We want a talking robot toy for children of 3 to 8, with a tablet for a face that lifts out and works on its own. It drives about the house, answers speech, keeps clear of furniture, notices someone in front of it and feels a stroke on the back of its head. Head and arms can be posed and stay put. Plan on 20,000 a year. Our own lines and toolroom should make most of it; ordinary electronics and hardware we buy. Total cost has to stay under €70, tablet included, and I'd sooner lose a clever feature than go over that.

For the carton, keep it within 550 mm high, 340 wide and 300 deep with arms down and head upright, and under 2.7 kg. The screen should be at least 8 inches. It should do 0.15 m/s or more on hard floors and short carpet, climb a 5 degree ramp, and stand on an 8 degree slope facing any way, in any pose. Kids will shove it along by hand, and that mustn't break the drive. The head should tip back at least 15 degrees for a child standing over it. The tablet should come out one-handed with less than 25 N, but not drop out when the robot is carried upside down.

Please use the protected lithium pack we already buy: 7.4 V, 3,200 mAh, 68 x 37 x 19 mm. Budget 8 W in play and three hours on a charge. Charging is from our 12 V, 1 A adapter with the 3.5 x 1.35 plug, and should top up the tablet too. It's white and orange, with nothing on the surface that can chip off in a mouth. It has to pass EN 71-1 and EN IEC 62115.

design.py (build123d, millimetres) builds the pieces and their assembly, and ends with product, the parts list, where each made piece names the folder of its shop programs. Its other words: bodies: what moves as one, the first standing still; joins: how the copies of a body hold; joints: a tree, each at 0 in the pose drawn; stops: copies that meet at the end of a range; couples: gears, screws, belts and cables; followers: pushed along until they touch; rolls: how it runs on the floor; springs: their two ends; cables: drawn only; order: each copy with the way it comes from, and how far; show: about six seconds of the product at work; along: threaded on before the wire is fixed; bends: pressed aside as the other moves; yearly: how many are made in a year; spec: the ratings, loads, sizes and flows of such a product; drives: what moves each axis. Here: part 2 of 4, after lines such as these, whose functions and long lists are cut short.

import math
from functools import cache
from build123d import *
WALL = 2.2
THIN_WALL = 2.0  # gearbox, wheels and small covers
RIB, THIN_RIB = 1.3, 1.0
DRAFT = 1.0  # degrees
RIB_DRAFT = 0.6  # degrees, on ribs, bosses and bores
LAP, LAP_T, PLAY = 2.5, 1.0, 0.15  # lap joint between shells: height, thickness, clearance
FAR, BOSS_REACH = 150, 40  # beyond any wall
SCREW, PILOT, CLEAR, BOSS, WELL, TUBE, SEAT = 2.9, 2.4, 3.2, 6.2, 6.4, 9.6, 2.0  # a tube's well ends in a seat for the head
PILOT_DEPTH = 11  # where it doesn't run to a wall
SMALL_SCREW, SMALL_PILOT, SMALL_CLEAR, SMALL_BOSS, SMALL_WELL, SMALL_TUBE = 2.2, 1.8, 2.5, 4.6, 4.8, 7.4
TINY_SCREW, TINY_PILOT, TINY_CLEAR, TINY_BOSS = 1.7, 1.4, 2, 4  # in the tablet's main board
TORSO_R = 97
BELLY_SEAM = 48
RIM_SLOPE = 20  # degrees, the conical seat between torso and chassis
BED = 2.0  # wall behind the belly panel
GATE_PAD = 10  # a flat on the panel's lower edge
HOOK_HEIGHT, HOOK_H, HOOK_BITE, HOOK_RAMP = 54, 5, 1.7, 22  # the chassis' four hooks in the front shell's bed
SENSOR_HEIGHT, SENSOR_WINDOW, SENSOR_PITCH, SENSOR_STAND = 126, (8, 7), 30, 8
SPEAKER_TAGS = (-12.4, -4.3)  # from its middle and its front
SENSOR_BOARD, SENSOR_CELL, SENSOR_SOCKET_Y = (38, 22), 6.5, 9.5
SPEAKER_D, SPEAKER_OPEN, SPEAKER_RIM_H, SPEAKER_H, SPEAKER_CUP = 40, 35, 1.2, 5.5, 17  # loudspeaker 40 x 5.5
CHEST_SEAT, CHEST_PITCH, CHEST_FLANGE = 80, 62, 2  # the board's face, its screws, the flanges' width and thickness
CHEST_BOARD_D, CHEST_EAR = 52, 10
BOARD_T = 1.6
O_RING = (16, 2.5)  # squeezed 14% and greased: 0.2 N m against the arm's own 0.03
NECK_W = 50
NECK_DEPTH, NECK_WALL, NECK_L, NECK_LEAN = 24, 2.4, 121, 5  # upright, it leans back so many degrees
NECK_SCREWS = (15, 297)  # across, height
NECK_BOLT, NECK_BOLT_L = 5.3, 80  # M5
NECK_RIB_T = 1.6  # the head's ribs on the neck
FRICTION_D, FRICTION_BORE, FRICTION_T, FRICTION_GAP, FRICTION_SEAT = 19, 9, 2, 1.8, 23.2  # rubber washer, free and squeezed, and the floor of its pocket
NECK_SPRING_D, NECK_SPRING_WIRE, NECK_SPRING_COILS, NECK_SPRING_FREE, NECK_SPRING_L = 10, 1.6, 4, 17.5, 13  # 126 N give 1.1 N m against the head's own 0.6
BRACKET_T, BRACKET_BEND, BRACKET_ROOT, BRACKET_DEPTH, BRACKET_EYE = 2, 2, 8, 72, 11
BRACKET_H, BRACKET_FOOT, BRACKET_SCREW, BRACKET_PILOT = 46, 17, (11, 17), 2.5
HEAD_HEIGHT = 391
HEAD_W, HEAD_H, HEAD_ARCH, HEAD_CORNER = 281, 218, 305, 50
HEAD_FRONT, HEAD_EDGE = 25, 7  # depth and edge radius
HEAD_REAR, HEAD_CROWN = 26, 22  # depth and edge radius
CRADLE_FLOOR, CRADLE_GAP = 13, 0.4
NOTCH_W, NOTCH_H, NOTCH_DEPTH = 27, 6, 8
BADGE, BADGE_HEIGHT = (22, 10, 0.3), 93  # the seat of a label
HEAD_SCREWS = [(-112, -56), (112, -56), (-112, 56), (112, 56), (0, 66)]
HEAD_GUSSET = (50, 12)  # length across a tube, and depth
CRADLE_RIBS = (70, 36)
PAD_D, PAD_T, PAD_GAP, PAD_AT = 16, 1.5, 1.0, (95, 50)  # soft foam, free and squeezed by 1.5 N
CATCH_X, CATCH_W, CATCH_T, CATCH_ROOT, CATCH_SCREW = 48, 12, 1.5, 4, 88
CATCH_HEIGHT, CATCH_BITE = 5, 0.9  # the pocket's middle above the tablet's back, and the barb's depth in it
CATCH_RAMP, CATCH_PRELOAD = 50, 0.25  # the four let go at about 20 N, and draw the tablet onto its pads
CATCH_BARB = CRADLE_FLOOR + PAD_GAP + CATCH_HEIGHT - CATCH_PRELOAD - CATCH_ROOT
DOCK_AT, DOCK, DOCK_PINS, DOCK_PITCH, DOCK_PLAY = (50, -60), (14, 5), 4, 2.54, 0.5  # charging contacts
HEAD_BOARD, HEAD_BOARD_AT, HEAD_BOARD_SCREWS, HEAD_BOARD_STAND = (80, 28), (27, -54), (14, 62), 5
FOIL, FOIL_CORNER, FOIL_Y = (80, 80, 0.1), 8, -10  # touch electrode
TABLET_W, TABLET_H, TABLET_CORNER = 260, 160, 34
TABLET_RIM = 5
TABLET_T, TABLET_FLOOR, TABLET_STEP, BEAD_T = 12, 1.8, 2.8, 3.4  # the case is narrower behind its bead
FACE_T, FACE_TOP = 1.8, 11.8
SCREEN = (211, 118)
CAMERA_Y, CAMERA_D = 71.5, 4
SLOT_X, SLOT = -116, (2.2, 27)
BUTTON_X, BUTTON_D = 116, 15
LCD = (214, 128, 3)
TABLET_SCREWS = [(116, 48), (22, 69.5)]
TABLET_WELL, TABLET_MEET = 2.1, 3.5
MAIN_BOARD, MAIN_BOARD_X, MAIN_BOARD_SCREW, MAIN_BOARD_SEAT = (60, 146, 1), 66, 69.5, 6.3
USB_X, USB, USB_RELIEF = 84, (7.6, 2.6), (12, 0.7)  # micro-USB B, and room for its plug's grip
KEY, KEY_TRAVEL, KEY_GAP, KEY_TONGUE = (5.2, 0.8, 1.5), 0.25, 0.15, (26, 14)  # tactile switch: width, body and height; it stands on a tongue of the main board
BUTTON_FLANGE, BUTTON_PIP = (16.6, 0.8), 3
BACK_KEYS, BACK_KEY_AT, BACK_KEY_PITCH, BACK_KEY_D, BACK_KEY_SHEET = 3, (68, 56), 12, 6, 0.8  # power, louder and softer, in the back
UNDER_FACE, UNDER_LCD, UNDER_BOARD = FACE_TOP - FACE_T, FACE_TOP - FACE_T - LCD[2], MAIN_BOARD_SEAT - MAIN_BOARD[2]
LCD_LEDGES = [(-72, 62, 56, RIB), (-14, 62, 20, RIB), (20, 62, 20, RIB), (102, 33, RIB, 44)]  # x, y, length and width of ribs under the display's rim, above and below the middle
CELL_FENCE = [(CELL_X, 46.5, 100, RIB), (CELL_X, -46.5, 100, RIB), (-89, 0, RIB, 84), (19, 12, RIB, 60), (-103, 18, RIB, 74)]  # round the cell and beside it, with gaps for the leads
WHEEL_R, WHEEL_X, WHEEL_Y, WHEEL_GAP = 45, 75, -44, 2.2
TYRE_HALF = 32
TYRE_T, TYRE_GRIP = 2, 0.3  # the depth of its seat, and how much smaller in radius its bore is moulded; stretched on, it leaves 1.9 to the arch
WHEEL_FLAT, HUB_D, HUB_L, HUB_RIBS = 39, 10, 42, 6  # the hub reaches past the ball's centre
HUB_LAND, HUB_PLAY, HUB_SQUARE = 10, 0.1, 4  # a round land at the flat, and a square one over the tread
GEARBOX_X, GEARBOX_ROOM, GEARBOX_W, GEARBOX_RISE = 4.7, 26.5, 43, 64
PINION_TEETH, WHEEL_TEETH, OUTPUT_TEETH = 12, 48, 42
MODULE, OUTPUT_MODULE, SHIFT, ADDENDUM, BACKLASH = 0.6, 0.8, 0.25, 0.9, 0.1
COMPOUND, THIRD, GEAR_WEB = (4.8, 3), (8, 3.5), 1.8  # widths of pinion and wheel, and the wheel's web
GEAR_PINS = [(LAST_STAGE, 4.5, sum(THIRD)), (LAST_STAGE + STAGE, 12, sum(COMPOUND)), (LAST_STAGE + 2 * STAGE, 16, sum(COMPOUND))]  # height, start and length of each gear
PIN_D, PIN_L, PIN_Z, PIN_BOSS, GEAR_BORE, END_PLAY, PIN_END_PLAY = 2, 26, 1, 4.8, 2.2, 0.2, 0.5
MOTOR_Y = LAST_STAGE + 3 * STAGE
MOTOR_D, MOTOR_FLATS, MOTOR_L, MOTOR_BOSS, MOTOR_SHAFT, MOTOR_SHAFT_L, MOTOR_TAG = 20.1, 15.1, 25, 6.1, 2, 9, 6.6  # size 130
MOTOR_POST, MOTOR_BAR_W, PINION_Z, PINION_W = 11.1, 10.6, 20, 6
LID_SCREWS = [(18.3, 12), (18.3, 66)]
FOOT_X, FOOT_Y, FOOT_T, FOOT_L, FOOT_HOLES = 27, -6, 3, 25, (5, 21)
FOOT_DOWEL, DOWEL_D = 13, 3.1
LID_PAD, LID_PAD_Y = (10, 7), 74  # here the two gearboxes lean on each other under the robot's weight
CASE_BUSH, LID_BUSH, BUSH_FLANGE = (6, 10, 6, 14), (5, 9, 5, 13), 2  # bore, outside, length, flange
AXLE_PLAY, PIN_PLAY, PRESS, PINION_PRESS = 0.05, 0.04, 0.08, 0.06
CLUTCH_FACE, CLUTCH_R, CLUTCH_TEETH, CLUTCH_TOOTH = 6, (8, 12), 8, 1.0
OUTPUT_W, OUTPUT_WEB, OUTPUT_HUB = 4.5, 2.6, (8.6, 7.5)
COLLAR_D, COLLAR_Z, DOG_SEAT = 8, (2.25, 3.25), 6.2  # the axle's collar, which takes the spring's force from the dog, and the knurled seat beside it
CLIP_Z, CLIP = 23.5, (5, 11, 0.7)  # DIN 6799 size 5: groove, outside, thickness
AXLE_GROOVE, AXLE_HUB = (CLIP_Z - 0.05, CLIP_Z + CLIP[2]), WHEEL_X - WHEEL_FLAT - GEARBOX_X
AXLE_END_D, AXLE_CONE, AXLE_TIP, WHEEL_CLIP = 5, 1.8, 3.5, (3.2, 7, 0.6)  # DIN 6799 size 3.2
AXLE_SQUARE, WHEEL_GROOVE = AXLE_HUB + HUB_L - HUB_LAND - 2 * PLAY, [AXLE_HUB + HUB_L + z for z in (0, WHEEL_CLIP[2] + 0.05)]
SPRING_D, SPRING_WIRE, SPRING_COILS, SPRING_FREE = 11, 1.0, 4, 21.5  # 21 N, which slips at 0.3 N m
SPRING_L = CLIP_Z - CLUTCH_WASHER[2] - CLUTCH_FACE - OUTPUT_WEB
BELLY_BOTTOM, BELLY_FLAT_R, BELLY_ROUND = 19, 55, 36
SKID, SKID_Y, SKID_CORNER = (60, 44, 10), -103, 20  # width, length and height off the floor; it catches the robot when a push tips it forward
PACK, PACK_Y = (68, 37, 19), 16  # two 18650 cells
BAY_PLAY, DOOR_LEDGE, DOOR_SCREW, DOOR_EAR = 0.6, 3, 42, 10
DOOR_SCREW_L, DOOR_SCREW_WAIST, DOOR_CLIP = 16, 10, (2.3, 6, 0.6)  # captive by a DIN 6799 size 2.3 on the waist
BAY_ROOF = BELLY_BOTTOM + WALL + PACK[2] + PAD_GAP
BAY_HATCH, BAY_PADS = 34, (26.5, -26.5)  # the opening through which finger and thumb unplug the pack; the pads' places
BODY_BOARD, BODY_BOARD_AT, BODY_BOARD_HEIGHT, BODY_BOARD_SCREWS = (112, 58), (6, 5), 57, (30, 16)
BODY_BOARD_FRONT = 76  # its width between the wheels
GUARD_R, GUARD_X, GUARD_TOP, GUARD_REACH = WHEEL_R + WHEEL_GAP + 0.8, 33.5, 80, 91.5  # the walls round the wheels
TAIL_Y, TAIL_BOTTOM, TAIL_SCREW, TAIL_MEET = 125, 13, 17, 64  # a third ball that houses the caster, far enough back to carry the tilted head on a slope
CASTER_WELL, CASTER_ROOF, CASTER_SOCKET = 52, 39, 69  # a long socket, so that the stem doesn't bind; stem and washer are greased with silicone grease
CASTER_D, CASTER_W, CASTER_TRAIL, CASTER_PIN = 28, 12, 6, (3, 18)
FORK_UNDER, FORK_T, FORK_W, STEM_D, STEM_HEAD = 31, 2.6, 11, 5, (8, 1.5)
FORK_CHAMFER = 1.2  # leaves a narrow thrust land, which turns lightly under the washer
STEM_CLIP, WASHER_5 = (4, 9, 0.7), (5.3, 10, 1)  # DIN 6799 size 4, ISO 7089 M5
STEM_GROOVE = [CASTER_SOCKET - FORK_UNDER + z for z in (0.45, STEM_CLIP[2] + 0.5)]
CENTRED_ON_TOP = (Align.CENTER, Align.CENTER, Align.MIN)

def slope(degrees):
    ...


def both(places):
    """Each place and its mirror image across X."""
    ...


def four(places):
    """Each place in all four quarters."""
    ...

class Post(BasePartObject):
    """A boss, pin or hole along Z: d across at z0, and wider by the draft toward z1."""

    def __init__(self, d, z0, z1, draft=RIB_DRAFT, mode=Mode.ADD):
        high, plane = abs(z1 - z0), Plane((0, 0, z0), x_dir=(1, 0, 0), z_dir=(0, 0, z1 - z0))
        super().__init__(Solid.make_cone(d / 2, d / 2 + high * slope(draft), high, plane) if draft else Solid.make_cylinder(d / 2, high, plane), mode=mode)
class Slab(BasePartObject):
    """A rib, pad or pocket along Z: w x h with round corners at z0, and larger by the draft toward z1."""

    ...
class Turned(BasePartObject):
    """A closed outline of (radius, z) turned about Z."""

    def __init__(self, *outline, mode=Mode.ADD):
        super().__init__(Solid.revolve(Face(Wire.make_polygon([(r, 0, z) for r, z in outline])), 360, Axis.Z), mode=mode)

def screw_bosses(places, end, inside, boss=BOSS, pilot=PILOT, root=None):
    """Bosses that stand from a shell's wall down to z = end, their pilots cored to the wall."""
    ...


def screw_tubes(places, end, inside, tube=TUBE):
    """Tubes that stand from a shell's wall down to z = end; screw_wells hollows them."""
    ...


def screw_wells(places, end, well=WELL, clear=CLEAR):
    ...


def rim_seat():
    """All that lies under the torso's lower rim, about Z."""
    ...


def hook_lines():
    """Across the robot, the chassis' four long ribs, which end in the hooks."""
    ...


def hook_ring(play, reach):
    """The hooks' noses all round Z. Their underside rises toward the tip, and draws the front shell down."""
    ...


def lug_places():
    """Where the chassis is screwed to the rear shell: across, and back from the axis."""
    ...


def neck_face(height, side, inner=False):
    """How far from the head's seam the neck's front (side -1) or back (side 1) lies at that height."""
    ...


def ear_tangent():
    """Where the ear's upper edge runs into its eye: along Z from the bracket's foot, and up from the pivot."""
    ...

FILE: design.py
def make_neck_bracket():
    """A steel angle, one each side of the neck: its foot lies on z = 0 and points outward, its ear stands along Z on x = 0."""
    with BuildPart() as bracket:
        with BuildSketch(Plane.XZ):
            with Locations((FAR / 2, FAR / 2)):
                RectangleRounded(FAR, FAR, BRACKET_BEND + BRACKET_T)
                RectangleRounded(FAR - 2 * BRACKET_T, FAR - 2 * BRACKET_T, BRACKET_BEND, mode=Mode.SUBTRACT)
            Rectangle(2 * BRACKET_FOOT, 2 * BRACKET_ROOT, mode=Mode.INTERSECT)
        extrude(amount=BRACKET_H / 2, both=True)
        with BuildSketch(Plane((BRACKET_T, 0, 0), x_dir=(0, 0, 1), z_dir=(-1, 0, 0))):
            with BuildLine():
                over = ear_tangent()
                under = (over.X, -over.Y)
                Polyline(under, (BRACKET_ROOT, -BRACKET_H / 2), (BRACKET_ROOT, BRACKET_H / 2), over)
                ThreePointArc(over, (BRACKET_DEPTH + BRACKET_EYE, 0), under)
            make_face()
            with Locations((BRACKET_DEPTH, 0)):
                Circle(NECK_BOLT / 2, mode=Mode.SUBTRACT)
        extrude(amount=BRACKET_T)
        with Locations(*[(BRACKET_SCREW[0], up) for up in (BRACKET_SCREW[1], -BRACKET_SCREW[1])]):
            Post(BRACKET_PILOT, 0, BRACKET_T, 0, mode=Mode.SUBTRACT)
    return bracket.part


def make_neck_spring():
    """Keeps the washers' squeeze while the rubber creeps."""
    with BuildPart() as spring:
        Post(NECK_SPRING_D, 0, NECK_SPRING_L, 0)
        Post(NECK_SPRING_D - 2 * NECK_SPRING_WIRE, 0, NECK_SPRING_L, 0, mode=Mode.SUBTRACT)
    return spring.part


def make_friction_washer():
    with BuildPart() as washer:
        Post(FRICTION_D, 0, FRICTION_T, 0)
        Post(FRICTION_BORE, 0, FRICTION_T, 0, mode=Mode.SUBTRACT)
    return washer.part


# ---- Head. X across, Y up from its centre, Z from the seam toward each shell's face.

def head_ring(inset, z):
    """Arched top and bottom, straight sides, round corners."""
    across, arch = HEAD_W / 2 - HEAD_CORNER, HEAD_ARCH - HEAD_CORNER
    up, r = HEAD_H / 2 - HEAD_ARCH + math.sqrt(arch ** 2 - across ** 2), HEAD_CORNER - inset
    join = math.acos(across / arch)
    edges = []
    for y in (1, -1):
        at = lambda x, turn: Vector(x * (across + r * math.cos(turn)), y * (up + r * math.sin(turn)), z)
        edges += [Edge.make_three_point_arc(at(x, 0), at(x, join / 2), at(x, join)) for x in (1, -1)]
        edges += [Edge.make_three_point_arc(at(1, join), (0, y * (HEAD_H / 2 - inset), z), at(-1, join)), Edge.make_line((y * (across + r), -up, z), (y * (across + r), up, z))]
    return Wire.combine(edges)[0]


def head_band(inset, z0, z1, draft=DRAFT):
    return Solid.make_loft([head_ring(inset, z0), head_ring(inset + abs(z1 - z0) * slope(draft), z1)], ruled=True)


@cache
def head_body(front, inset):
    depth, edge = (HEAD_FRONT, HEAD_EDGE) if front else (HEAD_REAR, HEAD_CROWN)
    with BuildPart() as body:
        add(head_band(inset, 0, depth - inset))
        fillet(body.edges().group_by(Axis.Z)[-1], edge - inset)
    return body.part


@cache
def cradle(more):
    """The tablet's recess and the finger notch under it, larger by more."""
    r = (NOTCH_W ** 2 / 4 + NOTCH_H ** 2) / (2 * NOTCH_H)
    with BuildPart() as recess:
        Slab(TABLET_W + 2 * more + 2 * PLAY, TABLET_H + 2 * more + 2 * PLAY, CRADLE_FLOOR - more, HEAD_FRONT + 5, TABLET_CORNER + more + PLAY, DRAFT)
        with Locations((0, -TABLET_H / 2 - CRADLE_GAP - NOTCH_H + r)):
            Turned((0, HEAD_FRONT - NOTCH_DEPTH - more), (r - 4 + 0.6 * more, HEAD_FRONT - NOTCH_DEPTH - more), (r + 2.5 + 1.1 * more, HEAD_FRONT + 5), (0, HEAD_FRONT + 5))
    return recess.part


def neck_notch(front):
    """A shell's part of the opening in the head's underside."""
    under = HEAD_HEIGHT - HEAD_H / 2
    with BuildPart() as notch:
        with Locations((0, -HEAD_H / 2)):
            Slab(NECK_W + 0.8, 20, (neck_face(under, -1) if front else neck_face(under + 2 * WALL, 1)) + 0.05, -5)
    return notch.part


def short_of(depth):
    """All that lies nearer to the seam than a face of the neck, whose depth is given for each height."""
    heights = (HEAD_HEIGHT - HEAD_H / 2 - 1, HEAD_HEIGHT - TABLET_H / 2)
    with BuildPart() as space:
        with BuildSketch(Plane.YZ):
            Polygon(*[(h - HEAD_HEIGHT, -FAR) for h in heights], *[(h - HEAD_HEIGHT, depth(h)) for h in heights[::-1]], align=None)
        extrude(amount=NECK_W, both=True)
    return space.part


def neck_screws():
    return both([(NECK_SCREWS[0], NECK_SCREWS[1] - HEAD_HEIGHT)])


def head_board_screws():
    return [(x, HEAD_BOARD_AT[1]) for x in HEAD_BOARD_SCREWS]


def neck_ribs(front):
    """Two ribs that bear on the neck's side walls from the head's underside up, so that its screws carry no bending."""
    low, high = -HEAD_H / 2, -TABLET_H / 2 - WALL / 2
    with BuildPart() as ribs:
        with Locations(*both([((NECK_W - NECK_WALL) / 2, (low + high) / 2)])):
            Slab(NECK_RIB_T, high - low, NECK_DEPTH / 3, HEAD_REAR)
        add(short_of(lambda height: neck_face(height, -1 if front else 1) + 0.05), mode=Mode.SUBTRACT)
        add(head_body(front, WALL / 2), mode=Mode.INTERSECT)
    return ribs.part


def catch_windows(more=0):
    with BuildPart() as windows:
        with Locations(*four([(CATCH_X, TABLET_H / 2 - 2.2)])):
            Slab(CATCH_W + 1 + 2 * more, 4.4 + 2 * more, CRADLE_FLOOR, CRADLE_FLOOR - WALL, draft=0)
    return windows.part


def make_head_front():
    back, inside = CRADLE_FLOOR - WALL, HEAD_FRONT - WALL
    with BuildPart() as shell:
        add(head_body(True, 0))
        add(head_body(True, WALL) - cradle(WALL), mode=Mode.SUBTRACT)
        add(cradle(0), mode=Mode.SUBTRACT)
        with BuildPart():  # the tongue of the lap joint
            add(head_band(WALL - LAP_T, 0, -LAP, 0))
            add(head_band(WALL - 0.1, 0, -LAP, 0), mode=Mode.SUBTRACT)
        add(neck_ribs(True))
        add(neck_notch(True), mode=Mode.SUBTRACT)
        add(screw_bosses(HEAD_SCREWS, 0, None, root=back))
        add(screw_bosses(neck_screws(), neck_face(NECK_SCREWS[1], -1) - 0.5, None, root=inside) - short_of(lambda height: neck_face(height, -1)))
        add(screw_bosses(head_board_screws(), back - HEAD_BOARD_STAND, None, SMALL_BOSS, SMALL_PILOT, back))
        with Locations(*head_board_screws()):
            Post(SMALL_PILOT - 0.1, back, back + 0.8, -RIB_DRAFT, mode=Mode.SUBTRACT)
        add(screw_bosses(four([(CATCH_X, CATCH_SCREW)]), CATCH_ROOT, None, root=inside))
        with GridLocations(2 * CRADLE_RIBS[0], 0, 2, 1):
            Slab(RIB, TABLET_H - 12, back - 5, back)
        with GridLocations(0, 2 * CRADLE_RIBS[1], 1, 2):
            Slab(TABLET_W - 12, RIB, back - 5, back)
        add(catch_windows(), mode=Mode.SUBTRACT)
        with Locations(DOCK_AT):
            Slab(DOCK[0] + DOCK_PLAY, DOCK[1] + DOCK_PLAY, back, CRADLE_FLOOR, 2, 0, mode=Mode.SUBTRACT)
        with Locations((0, BADGE_HEIGHT)):
            Slab(*BADGE[:2], HEAD_FRONT - BADGE[2], HEAD_FRONT + 1, 0.5, 5, mode=Mode.SUBTRACT)
    return shell.part


def make_head_rear():
    neck_wall = -neck_face(NECK_SCREWS[1], -1, True)
    with BuildPart() as shell:
        add(head_body(False, 0))
        add(head_body(False, WALL), mode=Mode.SUBTRACT)
        add(head_band(WALL - LAP_T - PLAY, -1, LAP + 0.2, 0), mode=Mode.SUBTRACT)
        add(neck_ribs(False))
        add(neck_notch(False), mode=Mode.SUBTRACT)
        add(screw_tubes(HEAD_SCREWS, 0, head_body(False, WALL / 2)))
        with BuildPart():  # four gussets at each tube
            with Locations(*HEAD_SCREWS):
                Slab(HEAD_GUSSET[0], RIB, HEAD_REAR - HEAD_GUSSET[1], HEAD_REAR)
                Slab(RIB, HEAD_GUSSET[0], HEAD_REAR - HEAD_GUSSET[1], HEAD_REAR)
            add(head_body(False, WALL / 2), mode=Mode.INTERSECT)
        add(screw_wells(HEAD_SCREWS, 0), mode=Mode.SUBTRACT)
        add(screw_tubes(neck_screws(), 0, head_body(False, WALL / 2)))
        with BuildPart():  # on through the neck, to the inside of its front wall
            with Locations(*neck_screws()):
                Post(TUBE, 0, neck_wall - 1, -RIB_DRAFT)
            add(short_of(lambda height: -neck_face(height, -1, True)), mode=Mode.SUBTRACT)
        add(screw_wells(neck_screws(), neck_wall, WELL - 0.2), mode=Mode.SUBTRACT)
    return shell.part


def make_tablet_catch():
    """A leaf with a barb on a screwed foot. Y is outward from the tablet's side wall, Z from the face of its boss."""
    barb, screw = CATCH_BARB, CATCH_SCREW - TABLET_H / 2 + TABLET_STEP
    near, far = 0.3, 0.3 + CATCH_T
    with BuildPart() as catch:
        with BuildSketch(Plane.YZ):
            Polygon((near + 0.15, -CATCH_T), (screw + 4, -CATCH_T), (screw + 4, 0), (far + 0.7, 0), (far + 0.05, 0.7), (far - 0.15, barb + 1.8), (near + 0.3, barb + 1.8),
                    (-CATCH_BITE, barb + 0.2), (-CATCH_BITE, barb - 0.3), (near, barb - 0.3 - (CATCH_BITE + near) / slope(CATCH_RAMP)), align=None)
        extrude(amount=CATCH_W / 2, both=True)
        Slab(CATCH_W, FAR, -CATCH_T, 2 * barb, draft=-RIB_DRAFT, mode=Mode.INTERSECT)
        with Locations((0, screw)):
            Post(CLEAR, -CATCH_T, 0, 0, mode=Mode.SUBTRACT)
    return catch.part


def make_foam_pad():
    with BuildPart() as pad:
        Post(PAD_D, 0, PAD_T, 0)
    return pad.part


def make_touch_foil():
    with BuildPart() as foil:
        Slab(*FOIL[:2], 0, FOIL[2], FOIL_CORNER, 0)
    return foil.part


# ---- Tablet. X across, Y up, Z from its back to its face.

def tablet_outline(inset):
    return TABLET_W - 2 * inset, TABLET_H - 2 * inset


def tablet_pockets():
    """The catches' pockets in the long sides, and the opening and relief for the charging plug."""
    side = TABLET_H / 2 - TABLET_STEP
    with BuildPart() as pockets:
        with Locations(*[Plane((x, y, CATCH_HEIGHT), x_dir=(1, 0, 0), z_dir=(0, y, 0)) for x, y in four([(CATCH_X, side)])]):
            Slab(CATCH_W + 1, 1.6, -CATCH_BITE - 0.15, 0.4, draft=15)
        with Locations(Plane((USB_X, side, UNDER_BOARD - USB[1] / 2), x_dir=(1, 0, 0), z_dir=(0, 1, 0))):
            Slab(USB[0] + 0.6, USB[1] + 0.4, -WALL - 0.3, 0.4, 0.8, DRAFT)
        with Locations((USB_X, side)):
            Slab(USB_RELIEF[0], 2 * USB_RELIEF[1], TABLET_T - BEAD_T, -1, 0.4)
    return pockets.part


def make_tablet_back():
    bead = TABLET_T - BEAD_T
    with BuildPart() as back:
        Slab(*tablet_outline(TABLET_STEP), bead, 0, TABLET_CORNER - TABLET_STEP, -RIB_DRAFT)
        fillet(back.edges().group_by(Axis.Z)[0], 2.5)
        Slab(*tablet_outline(0), bead, TABLET_T, TABLET_CORNER, -DRAFT)
        fillet(back.edges().group_by(Axis.Z)[-1], 2.2)
        with BuildPart(mode=Mode.SUBTRACT) as room:
            Slab(*tablet_outline(TABLET_RIM - PLAY), TABLET_T, TABLET_FLOOR, TABLET_CORNER - TABLET_RIM + PLAY, -RIB_DRAFT)
            fillet(room.edges().group_by(Axis.Z)[0], 0.8)
        with Locations(*four(TABLET_SCREWS)):
            Post(SMALL_TUBE, TABLET_MEET, TABLET_FLOOR)
            Post(SMALL_WELL, TABLET_WELL, 0, mode=Mode.SUBTRACT)
            Post(SMALL_CLEAR, 0, TABLET_MEET, 0, mode=Mode.SUBTRACT)
        with Locations(DOCK_AT):
            Slab(DOCK[0] + DOCK_PLAY, DOCK[1] + DOCK_PLAY, 0, TABLET_FLOOR, 2, 0, mode=Mode.SUBTRACT)
        with Locations(BACK_KEY_AT):
            with GridLocations(BACK_KEY_PITCH, 0, BACK_KEYS, 1):
                Post(BACK_KEY_D + 0.4, 0, TABLET_FLOOR, mode=Mode.SUBTRACT)
        with Locations((BUTTON_X, 0)):  # a stand under the home key
            Post(KEY[0] + 2, UNDER_BOARD, TABLET_FLOOR)
            Post(KEY[0], UNDER_BOARD, TABLET_FLOOR, -RIB_DRAFT, mode=Mode.SUBTRACT)
        for x, y, long, wide in [*CELL_FENCE, *[(x, side * y, *size) for x, y, *size in LCD_LEDGES for side in (1, -1)]]:
            with Locations((x, y)):
                Slab(long, wide, UNDER_LCD, TABLET_FLOOR, 0.5)
        add(tablet_pockets(), mode=Mode.SUBTRACT)
    return back.part


def make_tablet_frame():
    with BuildPart() as frame:
        with BuildSketch(Plane.XY.offset(UNDER_FACE)):
            RectangleRounded(*tablet_outline(TABLET_RIM), TABLET_CORNER - TABLET_RIM)
            Rectangle(SCREEN[0] + 2 * PLAY, SCREEN[1] + 2 * PLAY, mode=Mode.SUBTRACT)
            with Locations((0, CAMERA_Y)):
                Circle(CAMERA_D / 2 + 0.1, mode=Mode.SUBTRACT)
            with Locations((SLOT_X, 0)):
                SlotOverall(SLOT[1], SLOT[0], rotation=90, mode=Mode.SUBTRACT)
            with Locations((BUTTON_X, 0)):
                Circle(BUTTON_D / 2 + PLAY, mode=Mode.SUBTRACT)
        extrude(amount=FACE_T)
        add(screw_bosses(four(TABLET_SCREWS), TABLET_MEET, None, SMALL_BOSS, SMALL_PILOT, UNDER_FACE))
        with Locations((MAIN_BOARD_X, MAIN_BOARD_SCREW), (MAIN_BOARD_X, -MAIN_BOARD_SCREW)):
            Post(TINY_BOSS, MAIN_BOARD_SEAT, UNDER_FACE)
            Post(TINY_PILOT, MAIN_BOARD_SEAT, UNDER_FACE + 0.4, -RIB_DRAFT, mode=Mode.SUBTRACT)
        with GridLocations(0, LCD[1] + RIB + 0.5, 1, 2):  # fences that place the display
            Slab(LCD[0] - 30, RIB, UNDER_FACE - 2.5, UNDER_FACE)
        with GridLocations(LCD[0] + RIB + 0.5, 60, 2, 2):
            Slab(RIB, 22, UNDER_FACE - 2.5, UNDER_FACE)
    return frame.part


def make_home_button():
    """Z from the frame's underside. A flange all round keeps it in and is its fulcrum; a pip presses the middle of the key."""
    flange, thick = BUTTON_FLANGE
    with BuildPart() as button:
        Post(BUTTON_D, 0, FACE_T + 0.3, -DRAFT)
        fillet(button.edges().group_by(Axis.Z)[-1], 0.5)
        Post(flange, 0, -thick, -DRAFT)
        Post(BUTTON_PIP, -thick, MAIN_BOARD_SEAT + KEY[2] + KEY_GAP - UNDER_FACE, -DRAFT)
    return button.part


def make_tablet_keys():
    """Three soft keys on one sheet, which lies on the tablet's floor at z = 0; their pips rest on switches under the main board."""
    with BuildPart() as keys:
        Slab((BACK_KEYS - 1) * BACK_KEY_PITCH + BACK_KEY_D + 4, BACK_KEY_D + 4, 0, BACK_KEY_SHEET, 3, -DRAFT)
        with GridLocations(BACK_KEY_PITCH, 0, BACK_KEYS, 1):
            Post(BACK_KEY_D, 0, 0.2 - TABLET_FLOOR, -DRAFT)
            Post(BUTTON_PIP, BACK_KEY_SHEET, UNDER_BOARD - KEY[2] - TABLET_FLOOR, -DRAFT)
    return keys.part


# ---- Wheels. Z along the axle from the ball's centre toward each half's cap.

@cache
def wheel_body(inset, flat):
    """Half a ball: an orange cap, and a smaller band that lies under the tyre."""
    rim = math.sqrt(WHEEL_R ** 2 - TYRE_HALF ** 2) - inset
    with BuildPart() as half:
        Turned((0, 0), (rim + TYRE_HALF * slope(DRAFT), 0), (rim - (WHEEL_R - TYRE_HALF) * slope(DRAFT), WHEEL_R), (0, WHEEL_R))
        Sphere(WHEEL_R - inset, mode=Mode.INTERSECT)
        Sphere(WHEEL_R - TYRE_T - inset, arc_size1=0, align=CENTRED_ON_TOP)
        if flat:
            split(bisect_by=Plane.XY.offset(WHEEL_FLAT - inset), keep=Keep.BOTTOM)
    return half.part


def make_wheel_outer():
    tongue = WHEEL_R - TYRE_T - THIN_WALL / 2
    with BuildPart() as half:
        add(wheel_body(0, False))
        add(wheel_body(THIN_WALL, False), mode=Mode.SUBTRACT)
        Post(2 * tongue, 0, 1.5, 0, mode=Mode.SUBTRACT)
    return half.part


def make_wheel_inner():
    """Its hub slides on the axle, which has its square right over the tread."""
    tongue, end = WHEEL_R - TYRE_T - THIN_WALL / 2, WHEEL_FLAT - HUB_L
    wide, narrow = (CASE_BUSH[0] - AXLE_PLAY + HUB_PLAY) / 2, (AXLE_END_D + HUB_PLAY) / 2
    with BuildPart() as half:
        add(wheel_body(0, True))
        add(wheel_body(THIN_WALL, True), mode=Mode.SUBTRACT)
        Turned((tongue - THIN_WALL / 2, 0), (tongue - THIN_WALL / 2 + 0.05, -1.5), (tongue - 0.05, -1.5), (tongue - 0.05, 0))  # cemented into the outer half
        Post(HUB_D - 2 * HUB_L * slope(RIB_DRAFT), end, WHEEL_FLAT - THIN_WALL)
        with BuildPart():
            with PolarLocations(WHEEL_R / 2 + 1, HUB_RIBS):
                Slab(WHEEL_R - HUB_D + 6, THIN_RIB, 1, WHEEL_R)
            add(wheel_body(THIN_WALL / 2, True), mode=Mode.INTERSECT)
        Turned((0, end + HUB_LAND), (narrow, end + HUB_LAND), (wide, WHEEL_FLAT - HUB_LAND - AXLE_CONE), (wide, WHEEL_FLAT - 0.5), (wide + 0.5, WHEEL_FLAT), (0, WHEEL_FLAT), mode=Mode.SUBTRACT)
        Slab(HUB_SQUARE + HUB_PLAY, HUB_SQUARE + HUB_PLAY, end, end + HUB_LAND, 0.9, 0, mode=Mode.SUBTRACT)
    return half.part


def make_tyre():
    """A soft sleeve, drawn as moulded, that is stretched over the ball and lies between its two caps."""
    with BuildPart() as tyre:
        Sphere(WHEEL_R)
        Box(2 * FAR, 2 * FAR, 2 * TYRE_HALF, mode=Mode.INTERSECT)
        Sphere(WHEEL_R - TYRE_T - TYRE_GRIP, mode=Mode.SUBTRACT)
        rim = math.sqrt(WHEEL_R ** 2 - TYRE_HALF ** 2) - TYRE_GRIP
        Turned((0, -TYRE_HALF), (rim, -TYRE_HALF), (rim + TYRE_HALF * slope(DRAFT), 0), (rim, TYRE_HALF), (0, TYRE_HALF), mode=Mode.SUBTRACT)
    return tyre.part


# ---- Gearbox. Z outward along the axle from the lid's inner face, Y up from the axle.

def gear_outline(teeth, module, shift):
    """Involute teeth of 20 degrees. A pinion (shift > 0) has a tooth on Y, a wheel a gap."""
    pressure, pitch = math.radians(20), module * teeth / 2
    base, root, tip = pitch * math.cos(pressure), pitch - module * (1.25 - shift), pitch + module * (ADDENDUM + shift)
    involute = lambda a: math.tan(a) - a
    half = lambda r: (math.pi / 2 + 2 * shift * math.tan(pressure) - BACKLASH / 2 / module) / teeth + involute(pressure) - involute(math.acos(min(base / r, 1)))
    start = max(base, root)
    flank = [start, start + 0.4 * (tip - start), tip]
    edges = []
    for k in range(teeth):
        at = lambda r, side, step=0: Vector(0, r).rotate(Axis.Z, (k + step + (shift < 0) / 2) * 360 / teeth + side * math.degrees(half(r)))
        edges += [Edge.make_three_point_arc(*(at(r, side) for r in flank)) for side in (-1, 1)]
        edges += [Edge.make_line(at(tip, -1), at(tip, 1)), Edge.make_line(at(root, 1), at(root, -1, 1))]
        if root < base:
            edges += [Edge.make_line(at(root, side), at(base, side)) for side in (-1, 1)]
    return Face(Wire.combine(edges)[0])


def toothed(teeth, module, shift, z0, z1):
    return Solid.extrude(Pos(0, 0, z0) * gear_outline(teeth, module, shift), (0, 0, z1 - z0))


def compound_gear(widths, pinion_module):
    pinion, wheel = widths
    with BuildPart() as gear:
        add(toothed(PINION_TEETH, pinion_module, SHIFT, 0, pinion))
        add(toothed(WHEEL_TEETH, MODULE, -SHIFT, pinion, pinion + wheel))
        web, rim = pinion + GEAR_WEB, MODULE * WHEEL_TEETH / 2 - 2.6
        Turned((3, pinion + wheel), (3.2, web), (rim - 0.2, web), (rim, pinion + wheel), mode=Mode.SUBTRACT)
        Post(GEAR_BORE, 0, pinion + wheel, 0, mode=Mode.SUBTRACT)
    return gear.part


def make_compound_gear():
    return compound_gear(COMPOUND, MODULE)


def make_third_gear():
    return compound_gear(THIRD, OUTPUT_MODULE)


def make_motor_pinion():
    with BuildPart() as pinion:
        add(toothed(PINION_TEETH, MODULE, SHIFT, 0, PINION_W))
        Post(MOTOR_SHAFT - PINION_PRESS, 0, PINION_W, 0, mode=Mode.SUBTRACT)
        Turned((0, PINION_W), (0, PINION_W - 0.4), (MOTOR_SHAFT / 2 - 0.1, PINION_W - 0.4), (MOTOR_SHAFT / 2 + 0.3, PINION_W), mode=Mode.SUBTRACT)
    return pinion.part


def clutch_teeth(more):
    """Radial ridges on z = 0 with flanks of 45 degrees."""
    near, far = CLUTCH_R
    with BuildPart() as teeth:
        for k in range(CLUTCH_TEETH):
            with BuildSketch(Plane.YZ.rotated((0, 0, 360 * k / CLUTCH_TEETH)).offset(near - 2 * more)):
                Trapezoid(2 * CLUTCH_TOOTH + 1.2 + 2 * more, CLUTCH_TOOTH + 2 * more, 45, align=(Align.CENTER, Align.MIN))
            extrude(amount=far - near + 4 * more)
    return teeth.part


def make_output_gear():
    """Free on the axle; z = 0 is its clutch face."""
    rim, (hub, hub_top) = OUTPUT_MODULE * OUTPUT_TEETH / 2 - 3.6, OUTPUT_HUB
    with BuildPart() as gear:
        add(toothed(OUTPUT_TEETH, OUTPUT_MODULE, -SHIFT, 0, OUTPUT_W))
        Post(2 * rim, OUTPUT_WEB, OUTPUT_W, 3, mode=Mode.SUBTRACT)
        Post(hub, OUTPUT_WEB, hub_top, -DRAFT)
        Post(CASE_BUSH[0] + PLAY, 0, hub_top, 0, mode=Mode.SUBTRACT)
        add(clutch_teeth(0.04), mode=Mode.SUBTRACT)
    return gear.part


def make_clutch_dog():
    """Pressed on the axle's knurl, against its collar; z = 0 is its clutch face."""
    with BuildPart() as dog:
        Post(2 * CLUTCH_R[1] + 1, 0, COLLAR_Z[1] - CLUTCH_FACE, -DRAFT)
        add(clutch_teeth(0))
        Post(DOG_SEAT - PRESS, 0, -CLUTCH_FACE, 0, mode=Mode.SUBTRACT)
    return dog.part


def make_clutch_spring():
    with BuildPart() as spring:
        Post(SPRING_D, 0, SPRING_L, 0)
        Post(SPRING_D - 2 * SPRING_WIRE, 0, SPRING_L, 0, mode=Mode.SUBTRACT)
    return spring.part


def axle_outline(stock=0):
    """Journal, collar, knurled dog seat, shaft, a cone to the wheel's end, and the clip's tip; stock is left on the two running faces."""
    start, (under, over), collar, dog = BUSH_FLANGE - LID_BUSH[2], COLLAR_Z, COLLAR_D / 2, DOG_SEAT / 2
    journal, shaft, cone, end = (LID_BUSH[0] - AXLE_PLAY) / 2 + stock, (CASE_BUSH[0] - AXLE_PLAY) / 2 + stock, AXLE_HUB + HUB_LAND, AXLE_HUB + HUB_L
    thin, tip = AXLE_END_D / 2, HUB_SQUARE / 2
    return [(0, start), (journal - 0.4, start), (journal, start + 0.4), (journal, under), (collar - 0.2, under), (collar, under + 0.2), (collar, over - 0.2), (collar - 0.2, over),
            (dog, over), (dog, CLUTCH_FACE - 0.4), (shaft, CLUTCH_FACE), (shaft, cone), (thin, cone + AXLE_CONE), (thin, end - AXLE_CONE), (tip, end - 0.3),
            (tip, end + AXLE_TIP - 0.5), (tip - 0.5, end + AXLE_TIP), (0, end + AXLE_TIP)]


def clip_groove(d, z0, z1):
    with BuildPart() as groove:
        Turned((d / 2, z0), (d, z0), (d, z1), (d / 2, z1))
    return groove.part


def make_axle():
    with BuildPart() as axle:
        Turned(*axle_outline())
        with BuildPart(mode=Mode.SUBTRACT):  # four flats, which drive the wheel
            Post(2 * AXLE_END_D, AXLE_SQUARE, AXLE_HUB + HUB_L, 0)
            Slab(HUB_SQUARE, HUB_SQUARE, AXLE_HUB, AXLE_HUB + 2 * HUB_L, 0.9, 0, mode=Mode.SUBTRACT)
        add(clip_groove(CLIP[0], *AXLE_GROOVE), mode=Mode.SUBTRACT)
        add(clip_groove(WHEEL_CLIP[0], *WHEEL_GROOVE), mode=Mode.SUBTRACT)
    return axle.part


def gearbox_body(inset, z0, z1, draft=-RIB_DRAFT):
    with BuildPart() as body:
        with Locations((0, GEARBOX_RISE / 2)):
            Slab(GEARBOX_W - 2 * inset, GEARBOX_RISE + GEARBOX_W - 2 * inset, z0, z1, GEARBOX_W / 2 - 1 - inset, draft)
    return body.part


def foot_holes():
    with BuildPart() as holes:
        with Locations(*[Plane((x, FOOT_Y, z), x_dir=(1, 0, 0), z_dir=(0, 1, 0)) for z in (*FOOT_HOLES, FOOT_DOWEL) for x in (FOOT_X, -FOOT_X)]):
            Post(CLEAR, -1, FOOT_T + 1, 0)
    return holes.part

def make_gearbox_case():
    top = GEARBOX_ROOM + THIN_WALL
    with BuildPart() as case:
        add(gearbox_body(0, 0, top))
        fillet(case.edges().group_by(Axis.Z)[-1], 1.5)
        with BuildPart():  # feet, flat underneath
            with Locations(*both([(FOOT_X - 2, FOOT_Y)])):
                Slab(12, 2 * FOOT_T, 0, FOOT_L, draft=-RIB_DRAFT)
            split(bisect_by=Plane((0, FOOT_Y, 0), z_dir=(0, 1, 0)))
        add(gearbox_body(THIN_WALL, 0, GEARBOX_ROOM), mode=Mode.SUBTRACT)
        with BuildPart():
            with Locations(*both(LID_SCREWS)):
                Post(BOSS, 0, GEARBOX_ROOM)
            add(gearbox_body(THIN_WALL / 2, 0, top), mode=Mode.INTERSECT)
        with Locations(*both(LID_SCREWS)):  # cored from both ends
            Post(PILOT, 0, PILOT_DEPTH, -RIB_DRAFT, mode=Mode.SUBTRACT)
            Post(PILOT, PILOT_DEPTH + THIN_WALL, top, mode=Mode.SUBTRACT)
        for y, start, length in GEAR_PINS:
            with Locations((0, y)):
                Post(PIN_BOSS, start + length + END_PLAY, GEARBOX_ROOM)
                Post(PIN_D + PIN_PLAY, PIN_Z + PIN_L, start + length, mode=Mode.SUBTRACT)
        Post(CASE_BUSH[1] + 4, top, GEARBOX_ROOM - BUSH_FLANGE + CASE_BUSH[2], -DRAFT)
        Post(CASE_BUSH[1] - PRESS, 0, 2 * top, 0, mode=Mode.SUBTRACT)
        with Locations((0, MOTOR_Y)):
            Post(MOTOR_BOSS + 0.1, 0, top, 0, mode=Mode.SUBTRACT)
        with Locations(*both([(MOTOR_POST, MOTOR_Y)])):  # posts that key the motor by its flats
            Post(BOSS + 0.3, top + MOTOR_L, top)
            Post(PILOT, top + MOTOR_L, top + MOTOR_L - PILOT_DEPTH, -RIB_DRAFT, mode=Mode.SUBTRACT)
            Post(CLEAR, top + MOTOR_L - PILOT_DEPTH - THIN_WALL, GEARBOX_ROOM, mode=Mode.SUBTRACT)
        add(foot_holes(), mode=Mode.SUBTRACT)
    return case.part


def make_gearbox_lid():
    with BuildPart() as lid:
        add(gearbox_body(THIN_WALL + PLAY, 0, 2, -DRAFT))  # a rim that enters the case
        add(gearbox_body(THIN_WALL + PLAY + 1.1, 0, 2, DRAFT), mode=Mode.SUBTRACT)
        with Locations(*both(LID_SCREWS)):
            Post(BOSS + 1, 0, 2, mode=Mode.SUBTRACT)
        add(gearbox_body(0, 0, -THIN_WALL, -DRAFT))
        for y, start, _ in GEAR_PINS:
            with Locations((0, y)):
                Post(PIN_BOSS, start - END_PLAY, 0)
                Post(PIN_D + PIN_PLAY, PIN_Z - PIN_END_PLAY, start, mode=Mode.SUBTRACT)
        with Locations((0, LID_PAD_Y)):
            Post(LID_PAD[0], -THIN_WALL, -GEARBOX_X, -DRAFT)
            Post(LID_PAD[1], -THIN_WALL, -GEARBOX_X, DRAFT, mode=Mode.SUBTRACT)
        Post(LID_BUSH[1] + 4, -THIN_WALL, BUSH_FLANGE - LID_BUSH[2], -DRAFT)
        Post(LID_BUSH[1] - PRESS, 0, -LID_BUSH[2], 0, mode=Mode.SUBTRACT)
        with Locations(*both(LID_SCREWS)):
            Post(CLEAR, 0, -THIN_WALL, 0, mode=Mode.SUBTRACT)
    return lid.part


def make_motor_bar():
    with BuildPart() as bar:
        with BuildSketch():
            SlotCenterToCenter(2 * MOTOR_POST, MOTOR_BAR_W)
            Circle(MOTOR_BOSS / 2 + 0.1, mode=Mode.SUBTRACT)
            with GridLocations(2 * MOTOR_POST, 0, 2, 1):
                Circle(CLEAR / 2, mode=Mode.SUBTRACT)
        extrude(amount=SEAT)
    return bar.part


# ---- Chassis, in the robot's own frame.

@cache
def chassis_body(inset):
    """The belly's bowl and the lower half of the tail ball."""
    high = BELLY_BOTTOM + BELLY_ROUND
    wide = (TORSO_R - BELLY_FLAT_R) / math.sqrt(1 - ((high - BELLY_SEAM) / BELLY_ROUND) ** 2)
    with BuildPart() as bowl:
        with BuildSketch(Plane.XZ.rotated((0, 0, 90))):
            with BuildLine():
                arc = EllipticalCenterArc((BELLY_FLAT_R, high), wide - inset, BELLY_ROUND - inset, start_angle=270, arc_size=90)
                Polyline(arc @ 1, (0, high), (0, BELLY_BOTTOM + inset), arc @ 0)
            make_face()
        revolve(axis=Axis.Z)
    with BuildPart() as body:
        with Locations((0, TAIL_Y, WHEEL_R)):
            Sphere(WHEEL_R - inset, rotation=(0, 0, -90))
        split(bisect_by=Plane.XY.offset(TAIL_BOTTOM + inset))
        split(bisect_by=Plane.XY.offset(WHEEL_R), keep=Keep.BOTTOM)
        with Locations((0, TAIL_Y)):
            Post(2 * (WHEEL_R - inset), WHEEL_R, BELLY_SEAM + (1 if inset else 0), 0)
        add(bowl.part if inset else bowl.part & rim_seat())
    return body.part


def wheel_rooms():
    with BuildPart() as rooms:
        with Locations(*both([(WHEEL_X, WHEEL_Y, WHEEL_R)])):
            with BuildPart(mode=Mode.PRIVATE) as room:
                Sphere(WHEEL_R + WHEEL_GAP, arc_size2=0, align=(Align.CENTER, Align.CENTER, Align.MAX))
                Post(2 * (WHEEL_R + WHEEL_GAP), 0, 10, 0)
            add(room.part)
    return rooms.part


def bay_body(more):
    """The battery's room, larger by more."""
    wide, deep, high = PACK
    with BuildPart() as bay:
        with Locations((0, PACK_Y)):
            Slab(wide + 2 * (BAY_PLAY + more), deep + 2 * (BAY_PLAY + more), BAY_ROOF + more, BELLY_BOTTOM + 1, 0.8 + more, RIB_DRAFT)
    return bay.part


def door_outline(more):
    with BuildSketch() as outline:
        RectangleRounded(*(size + 2 * (BAY_PLAY + DOOR_LEDGE + more) for size in PACK[:2]), 4 + more)
        SlotCenterToCenter(2 * DOOR_SCREW, DOOR_EAR + 2 * more)
    return outline.sketch


def gearbox_screws():
    return both([(GEARBOX_X + z, WHEEL_Y + y) for z in FOOT_HOLES for y in (FOOT_X, -FOOT_X)])


def caster_well(more):
    with BuildPart() as well:
        with Locations((0, TAIL_Y)):
            Post(CASTER_WELL + 2 * more, CASTER_ROOF + more, TAIL_BOTTOM + more / 2, DRAFT)
    return well.part


def chassis_wells():
    """The wells of the screws that hold the torso and the tail cover, from below."""
    with BuildPart() as wells:
        for places, end in ((lug_places(), BELLY_SEAM), (both([(TAIL_SCREW, TAIL_Y)]), TAIL_MEET)):
            with Locations(*places):
                Post(WELL, end - SEAT, BELLY_BOTTOM)
                Post(CLEAR, end + 1, end - SEAT - 1, 0)
    return wells.part


def headroom(r, top):
    """The bowl's inside, and the room over it out to that radius."""
    with BuildPart() as room:
        add(chassis_body(WALL / 2))
        split(bisect_by=Plane.XY.offset(BELLY_SEAM - 1), keep=Keep.BOTTOM)
        Post(2 * r, top, BELLY_SEAM - 2)
    return room.part


def wheel_guards():
    """A wall before and behind each ball; the gearbox closes the gap between them. They keep leads off the tyre, and dirt off the board."""
    with BuildPart() as guards:
        with Locations(*both([(WHEEL_X, WHEEL_Y)])):
            Post(2 * (GUARD_R + RIB), GUARD_TOP, 0)
            Post(2 * GUARD_R, GUARD_TOP, 0, -RIB_DRAFT, mode=Mode.SUBTRACT)
        Slab(2 * GUARD_X, 2 * FAR, 0, GUARD_TOP, mode=Mode.SUBTRACT)
        add(headroom(GUARD_REACH, GUARD_TOP), mode=Mode.INTERSECT)
    return guards.part


def chassis_ribs():
    """A frame under the gearboxes' feet, tied to the battery bay and to the bow."""
    top, front, rear = WHEEL_R + FOOT_Y, WHEEL_Y - FOOT_X, WHEEL_Y + FOOT_X
    bay = PACK_Y - PACK[1] / 2 - BAY_PLAY - WALL / 2
    with BuildPart() as ribs:
        with Locations((0, front), (0, rear)):
            Slab(2 * GUARD_X + 2, RIB, top, 0)
        with Locations((0, (bay - TORSO_R) / 2)):
            Slab(RIB, bay + TORSO_R, top, 0)
        with Locations(*[(x, (rear + bay) / 2) for x in hook_lines()]):
            Slab(RIB, bay - rear, top, 0)
        with Locations(*[(x, (front - TORSO_R) / 2) for x in hook_lines()]):
            Slab(RIB, front + TORSO_R, top, 0)
        with Locations(*both([(GEARBOX_X + FOOT_DOWEL, y) for y in (front, rear)])):
            Post(DOWEL_D, top, 0)
            Turned((0, top), (DOWEL_D / 2, top), (DOWEL_D / 2 - 0.03, top + FOOT_T - 0.5), (DOWEL_D / 2 - 0.5, top + FOOT_T), (0, top + FOOT_T))
    return ribs.part


def chassis_hooks():
    """Fins on the four long ribs; their noses enter the front shell's bed."""
    top, foot, back = HOOK_HEIGHT + HOOK_H, WHEEL_R + FOOT_Y, WHEEL_Y - FOOT_X - 8
    with BuildPart() as hooks:
        with Locations(*[(x, (back - TORSO_R) / 2) for x in hook_lines()]):
            Slab(RIB - 2 * (top - foot) * slope(RIB_DRAFT) + 0.3, back + TORSO_R, top, 0)
        add(headroom(TORSO_R - WALL - BED - 3 * PLAY, top) + hook_ring(0, HOOK_BITE + 2 * PLAY), mode=Mode.INTERSECT)
    return hooks.part


def bow_skid():
    """A hood on the bow, open underneath. Its top runs on from the torso's seat, a little lower, so that the torso slides over it."""
    (wide, long, low), fall = SKID, slope(RIM_SLOPE)
    under = lambda drop: [(0, 0), (FAR, 0), (FAR, BELLY_SEAM - drop - (FAR - TORSO_R) * fall), (0, BELLY_SEAM - drop + TORSO_R * fall)]
    with BuildPart() as skid:
        with Locations((0, SKID_Y)):
            Slab(wide, long, low, BELLY_SEAM, SKID_CORNER)
        fillet(skid.edges().group_by(Axis.Z)[0], 1)
        Turned(*under(2 * PLAY), mode=Mode.INTERSECT)
        with BuildPart(mode=Mode.SUBTRACT):
            with Locations((0, SKID_Y)):
                Slab(wide - 2 * WALL, long - 2 * WALL, BELLY_SEAM + 1, low - 1, SKID_CORNER - WALL)
            Turned(*under(2 * PLAY + WALL), mode=Mode.INTERSECT)
    return skid.part


def make_chassis():
    door_seat, door_thread = BELLY_BOTTOM + WALL, BELLY_BOTTOM + DOOR_SCREW_WAIST - 0.5
    with BuildPart() as chassis:
        add(chassis_body(0))
        add(bow_skid())
        add(chassis_body(WALL), mode=Mode.SUBTRACT)
        add(wheel_rooms(), mode=Mode.SUBTRACT)
        with Locations((0, TAIL_Y)):  # the tail cover's rim lies flat
            Post(2 * WHEEL_R + 0.4, BELLY_SEAM, BELLY_SEAM + 5, 0, mode=Mode.SUBTRACT)
        with Locations((0, -TORSO_R)):
            Slab(GATE_PAD + 1, 4 * WALL, BELLY_SEAM, BELLY_SEAM + 5, draft=0, mode=Mode.SUBTRACT)
        with BuildPart():  # what stands on the bowl
            with Locations(*lug_places()):
                Post(TUBE, BELLY_SEAM, 0)
            add(chassis_ribs())
            with Locations(*gearbox_screws()):
                Post(BOSS, WHEEL_R + FOOT_Y, 0)
                Post(PILOT, WHEEL_R + FOOT_Y, 0, -RIB_DRAFT, mode=Mode.SUBTRACT)
            add(caster_well(WALL))
            add(chassis_body(WALL / 2), mode=Mode.INTERSECT)
        add(wheel_guards())
        add(chassis_hooks())
        add(bay_body(WALL))
        with BuildSketch(Plane((0, PACK_Y, door_seat - 1))):
            add(door_outline(WALL))
        extrude(amount=WALL + 0.6)
        with Locations(*both([(DOOR_SCREW, PACK_Y)])):
            Post(BOSS, BELLY_BOTTOM + DOOR_SCREW_L + 3, door_seat)
            Post(TUBE, door_seat + 3, door_seat)
            Post(DOOR_CLIP[1] + 0.8, door_seat + 1, door_seat, mode=Mode.SUBTRACT)
            Post(CLEAR, door_thread, door_seat, mode=Mode.SUBTRACT)
            Post(PILOT, door_thread, BELLY_BOTTOM + DOOR_SCREW_L + 1, -RIB_DRAFT, mode=Mode.SUBTRACT)
        add(screw_bosses([(x, PACK_Y + y) for x, y in four([BODY_BOARD_SCREWS])], BODY_BOARD_HEIGHT, None, root=BAY_ROOF + WALL))
        add(bay_body(0), mode=Mode.SUBTRACT)
        with BuildSketch(Plane((0, PACK_Y, door_seat))):
            add(door_outline(PLAY))
        extrude(amount=-WALL, mode=Mode.SUBTRACT)
        with Locations((0, PACK_Y)):
            Slab(BAY_HATCH, BAY_HATCH, BAY_ROOF, BAY_ROOF + WALL, 4, 0, mode=Mode.SUBTRACT)
        with Locations((0, TAIL_Y)):
            Post(STEM_D + 4.6, CASTER_SOCKET, CASTER_ROOF + WALL)
            with GridLocations(2 * TAIL_SCREW, 0, 2, 1):
                Post(TUBE, TAIL_MEET, CASTER_ROOF + WALL)
            Slab(2 * TAIL_SCREW - TUBE + 1, RIB, TAIL_MEET - 3, CASTER_ROOF + WALL)
            Post(STEM_D + 0.25, CASTER_ROOF, CASTER_SOCKET, mode=Mode.SUBTRACT)
        add(caster_well(0), mode=Mode.SUBTRACT)
        add(chassis_wells(), mode=Mode.SUBTRACT)
    return chassis.part


def make_battery_door():
    with BuildPart() as door:
        with BuildSketch():
            add(door_outline(0))
            with GridLocations(2 * DOOR_SCREW, 0, 2, 1):
                Circle(CLEAR / 2, mode=Mode.SUBTRACT)
        extrude(amount=WALL)
    return door.part


def make_tail_cover():
    """The upper half of the tail ball, about its centre."""
    with BuildPart() as cover:
        Sphere(WHEEL_R)
        Sphere(WHEEL_R - WALL, mode=Mode.SUBTRACT)
        split(bisect_by=Plane.XY.offset(BELLY_SEAM - WHEEL_R))
        add(screw_bosses(both([(TAIL_SCREW, 0)]), TAIL_MEET - WHEEL_R, Solid.make_sphere(WHEEL_R - WALL / 2)))
    return cover.part


def make_caster_fork():
    """Z up from the floor on the swivel axis; the wheel trails toward +Y."""
    top, hub, inside = FORK_UNDER + FORK_T, CASTER_D / 2, CASTER_W / 2 + 0.4
    with BuildPart() as fork:
        with BuildSketch(Plane.YZ):
            with BuildLine():
                Polyline((CASTER_TRAIL - 3.6, hub - 2.7), (-FORK_W + 3, FORK_UNDER), (-FORK_W + 3, top), (CASTER_TRAIL + 5.5, top), (CASTER_TRAIL + 4.5, hub))
                ThreePointArc((CASTER_TRAIL + 4.5, hub), (CASTER_TRAIL, hub - 4.5), (CASTER_TRAIL - 3.6, hub - 2.7))
            make_face()
        extrude(amount=FAR, both=True)
        Slab(2 * (inside + FORK_T) + 0.2, FAR, top, 0, draft=-RIB_DRAFT, mode=Mode.INTERSECT)
        Slab(2 * inside - 0.3, FAR, FORK_UNDER, 0, mode=Mode.SUBTRACT)
        Post(STEM_D + 5, top, CASTER_ROOF - WASHER_5[2], -DRAFT)
        chamfer(fork.edges().group_by(Axis.Z)[-1], FORK_CHAMFER)
        Post(STEM_D - PRESS, FORK_UNDER, CASTER_ROOF, 0, mode=Mode.SUBTRACT)
        with Locations(Plane((0, CASTER_TRAIL, hub), z_dir=(1, 0, 0))):
            Cylinder(CASTER_PIN[0] / 2 - PRESS / 2, FAR, mode=Mode.SUBTRACT)
    return fork.part


def make_caster_wheel():
    r, half, bore = CASTER_D / 2, CASTER_W / 2, CASTER_PIN[0] / 2 + 0.1
    side = [(bore, half), (bore + 2, half), (bore + 2.2, 1.2), (r - 3, 1.2), (r - 2.6, half - 0.5), (r - 1, half - 0.5), (r - 0.15, half - 2)]
    with BuildPart() as wheel:
        Turned(*side, (r, 0), *[(x, -z) for x, z in side[::-1]])
    return wheel.part


def stem_outline():
    head, top = STEM_HEAD, CASTER_SOCKET + 3 - FORK_UNDER
    return [(0, -head[1]), (head[0] / 2 - 0.4, -head[1]), (head[0] / 2, 0.4 - head[1]), (head[0] / 2, 0), (STEM_D / 2, 0), (STEM_D / 2, top - 0.5), (STEM_D / 2 - 0.5, top), (0, top)]


def make_caster_stem():
    """z = 0 under the fork's bridge; knurled where the fork grips it."""
    with BuildPart() as stem:
        Turned(*stem_outline())
        add(clip_groove(STEM_CLIP[0], *STEM_GROOVE), mode=Mode.SUBTRACT)
    return stem.part


# ---- Circuit boards, bare; the underside lies on z = 0.

def make_body_board():
    with BuildPart() as board:
        with BuildSketch() as outline:
            with Locations(BODY_BOARD_AT):
                Rectangle(*BODY_BOARD)
            with Locations((0, BODY_BOARD_AT[1] - (BODY_BOARD[1] + BODY_BOARD_FRONT) / 2)):  # the front corners clear the wheels' guards
                Rectangle(FAR, FAR, 45, align=(Align.MIN, Align.MIN), mode=Mode.INTERSECT)
            fillet(outline.vertices(), 3)
            with Locations(*four([BODY_BOARD_SCREWS])):
                Circle(CLEAR / 2, mode=Mode.SUBTRACT)
        extrude(amount=BOARD_T)
    return board.part


def make_chest_board():
    with BuildPart() as board:
        with BuildSketch() as outline:
            Circle(CHEST_BOARD_D / 2)
            SlotCenterToCenter(CHEST_PITCH, CHEST_EAR)
            fillet([v for v in outline.vertices() if abs(abs(v.Y) - CHEST_EAR / 2) < 0.01 and abs(v.X) < CHEST_BOARD_D / 2], 1)
            with GridLocations(CHEST_PITCH, 0, 2, 1):
                Circle(SMALL_CLEAR / 2, mode=Mode.SUBTRACT)
        extrude(amount=BOARD_T)
    return board.part


def make_sensor_board():
    with BuildPart() as board:
        with Locations((0, SENSOR_SOCKET_Y / 2)):
            Slab(*SENSOR_BOARD, 0, BOARD_T, 2, 0)
        with GridLocations(SENSOR_PITCH, 0, 2, 1):
            Post(SMALL_CLEAR, 0, BOARD_T, 0, mode=Mode.SUBTRACT)
    return board.part


def make_head_board():
    """X and Y are the head's."""
    with BuildPart() as board:
        with Locations(HEAD_BOARD_AT):
            Slab(*HEAD_BOARD, 0, BOARD_T, 2, 0)
        with Locations(*head_board_screws()):
            Post(SMALL_CLEAR, 0, BOARD_T, 0, mode=Mode.SUBTRACT)
    return board.part



def tapping_screw(d, length):
    head, high = 1.9 * d, 0.83 * d
    with BuildPart() as screw:
        Turned((0, -length), (0.1 * d, -length), (d / 2, 0.8 * d - length), (d / 2, 0), (head / 2, 0), (head / 2, 0.55 * high), (0.33 * head, high), (0, high))
        for turn in (0, 90):
            with Locations(Rot(0, 0, turn)):
                Slab(0.55 * head, 0.2 * d, high, 0.35 * high, draft=0, mode=Mode.SUBTRACT)
    return screw.part


def make_door_screw():
    with BuildPart() as screw:
        add(tapping_screw(SCREW, DOOR_SCREW_L))
        add(clip_groove(DOOR_CLIP[0], -DOOR_SCREW_WAIST, 0), mode=Mode.SUBTRACT)
    return screw.part


def ring(bore, outside, thick):
    with BuildPart() as washer:
        Post(outside, 0, thick, 0)
        Post(bore, 0, thick, 0, mode=Mode.SUBTRACT)
    return washer.part


def e_clip(groove, outside, thick):
    with BuildPart() as clip:
        add(ring(groove, outside, thick))
        Box(outside, 0.85 * groove, 4 * thick, align=(Align.MIN, Align.CENTER, Align.CENTER), mode=Mode.SUBTRACT)
    return clip.part


def dowel(d, length):
    with BuildPart() as pin:
        Post(d, 0, length, 0)
        chamfer(pin.edges().filter_by(GeomType.CIRCLE), d / 10)
    return pin.part


def flanged_bush(bore, outside, length, flange):
    """The flange's underside lies on z = 0."""
    with BuildPart() as bush:
        Post(outside, 0, BUSH_FLANGE - length, 0)
        Post(flange, 0, BUSH_FLANGE, 0)
        Post(bore, -length, length, 0, mode=Mode.SUBTRACT)
        rims = bush.edges().filter_by(GeomType.CIRCLE).group_by(Axis.Z)
        chamfer(rims[0] + rims[-1], 0.3)
    return bush.part


def make_neck_bolt():
    with BuildPart() as bolt:
        Turned((0, -NECK_BOLT_L), (1.9, -NECK_BOLT_L), (2.5, 0.6 - NECK_BOLT_L), (2.5, 0), (4.25, 0), (4.25, 4.5), (3.85, 5), (0, 5))
        with BuildSketch(Plane.XY.offset(5)):
            RegularPolygon(2, 6, major_radius=False)
        extrude(amount=-2.5, mode=Mode.SUBTRACT)
    return bolt.part


def make_neck_nut():
    with BuildPart() as nut:
        with BuildSketch():
            RegularPolygon(4, 6, major_radius=False)
        extrude(amount=4.7)
        Post(7.5, 4.7, 6.2, -20)
        Post(5, 0, 6.2, 0, mode=Mode.SUBTRACT)
    return nut.part


def make_shoulder_ring():
    with BuildPart() as o_ring:
        Torus(sum(O_RING) / 2, O_RING[1] / 2)
    return o_ring.part


def make_motor_can():
    """The front lies on z = 0 and the shaft points to +Z; the flats face Y."""
    with BuildPart() as can:
        for less, z0, z1 in ((0, 0, 5 - MOTOR_L), (1, 5 - MOTOR_L, -MOTOR_L)):  # steel can, plastic end cap
            with BuildSketch(Plane.XY.offset(z0)):
                Circle((MOTOR_D - less) / 2)
                Rectangle(MOTOR_D + 1, MOTOR_FLATS - less, mode=Mode.INTERSECT)
            extrude(amount=z1 - z0)
        fillet(can.edges().group_by(Axis.Z)[-1], 0.9)
        Post(MOTOR_BOSS, -MOTOR_L - 1.5, 1.6, 0)
        Post(MOTOR_SHAFT + 0.04, -2.6, 1.6, 0, mode=Mode.SUBTRACT)
        with GridLocations(2 * MOTOR_TAG, 0, 2, 1):
            Slab(0.4, 2, -MOTOR_L, -MOTOR_L - 3, draft=0)
    return can.part


def make_motor_shaft():
    with BuildPart() as shaft:
        Post(MOTOR_SHAFT, -2.5, MOTOR_SHAFT_L, 0)
        chamfer(shaft.edges().group_by(Axis.Z)[-1], 0.2)
    return shaft.part


def make_motor_capacitor():
    with BuildPart() as capacitor:
        Slab(0.5, 2 * MOTOR_TAG + 0.6, 0, 0.5, draft=0)
        Post(4, 0, 2.2, 0)
        fillet(capacitor.edges().group_by(Axis.Z)[-1], 0.8)
    return capacitor.part


def make_battery_pack():
    long, wide, high = PACK
    with BuildPart() as pack:
        with BuildSketch(Plane.YZ):
            with Locations((0, high / 2)):
                SlotOverall(wide, high)
        extrude(amount=long / 2, both=True)
    return pack.part


def make_speaker_basket():
    """The rim's front lies on z = 0, and the sound goes to +Z."""
    r, rim, floor = SPEAKER_D / 2, SPEAKER_OPEN / 2 - 0.1, 16.3
    with BuildPart() as basket:
        Turned((0, -3), (floor, -3), (rim - 0.8, -0.7), (rim, -0.7), (rim, 0), (r, 0), (r, -SPEAKER_RIM_H), (rim - 0.3, -SPEAKER_RIM_H), (floor + 0.4, -3.5),
               (SPEAKER_CUP / 2, -3.5), (SPEAKER_CUP / 2, -SPEAKER_H), (0, -SPEAKER_H))
        with PolarLocations(12.4, 6):
            Post(3.5, -2, -4, 0, mode=Mode.SUBTRACT)
        with Locations((0, SPEAKER_TAGS[0])):
            Slab(6.5, 5, -3.5, SPEAKER_TAGS[1], draft=0)
    return basket.part


def make_speaker_cone():
    line = [(SPEAKER_OPEN / 2 - 0.12, -0.7), (14, -0.7), (6, -2.4), (3, -1.3), (0, -0.9)]
    with BuildPart() as cone:
        Turned(*line, *[(r, z + 0.25) for r, z in line[::-1]])
    return cone.part
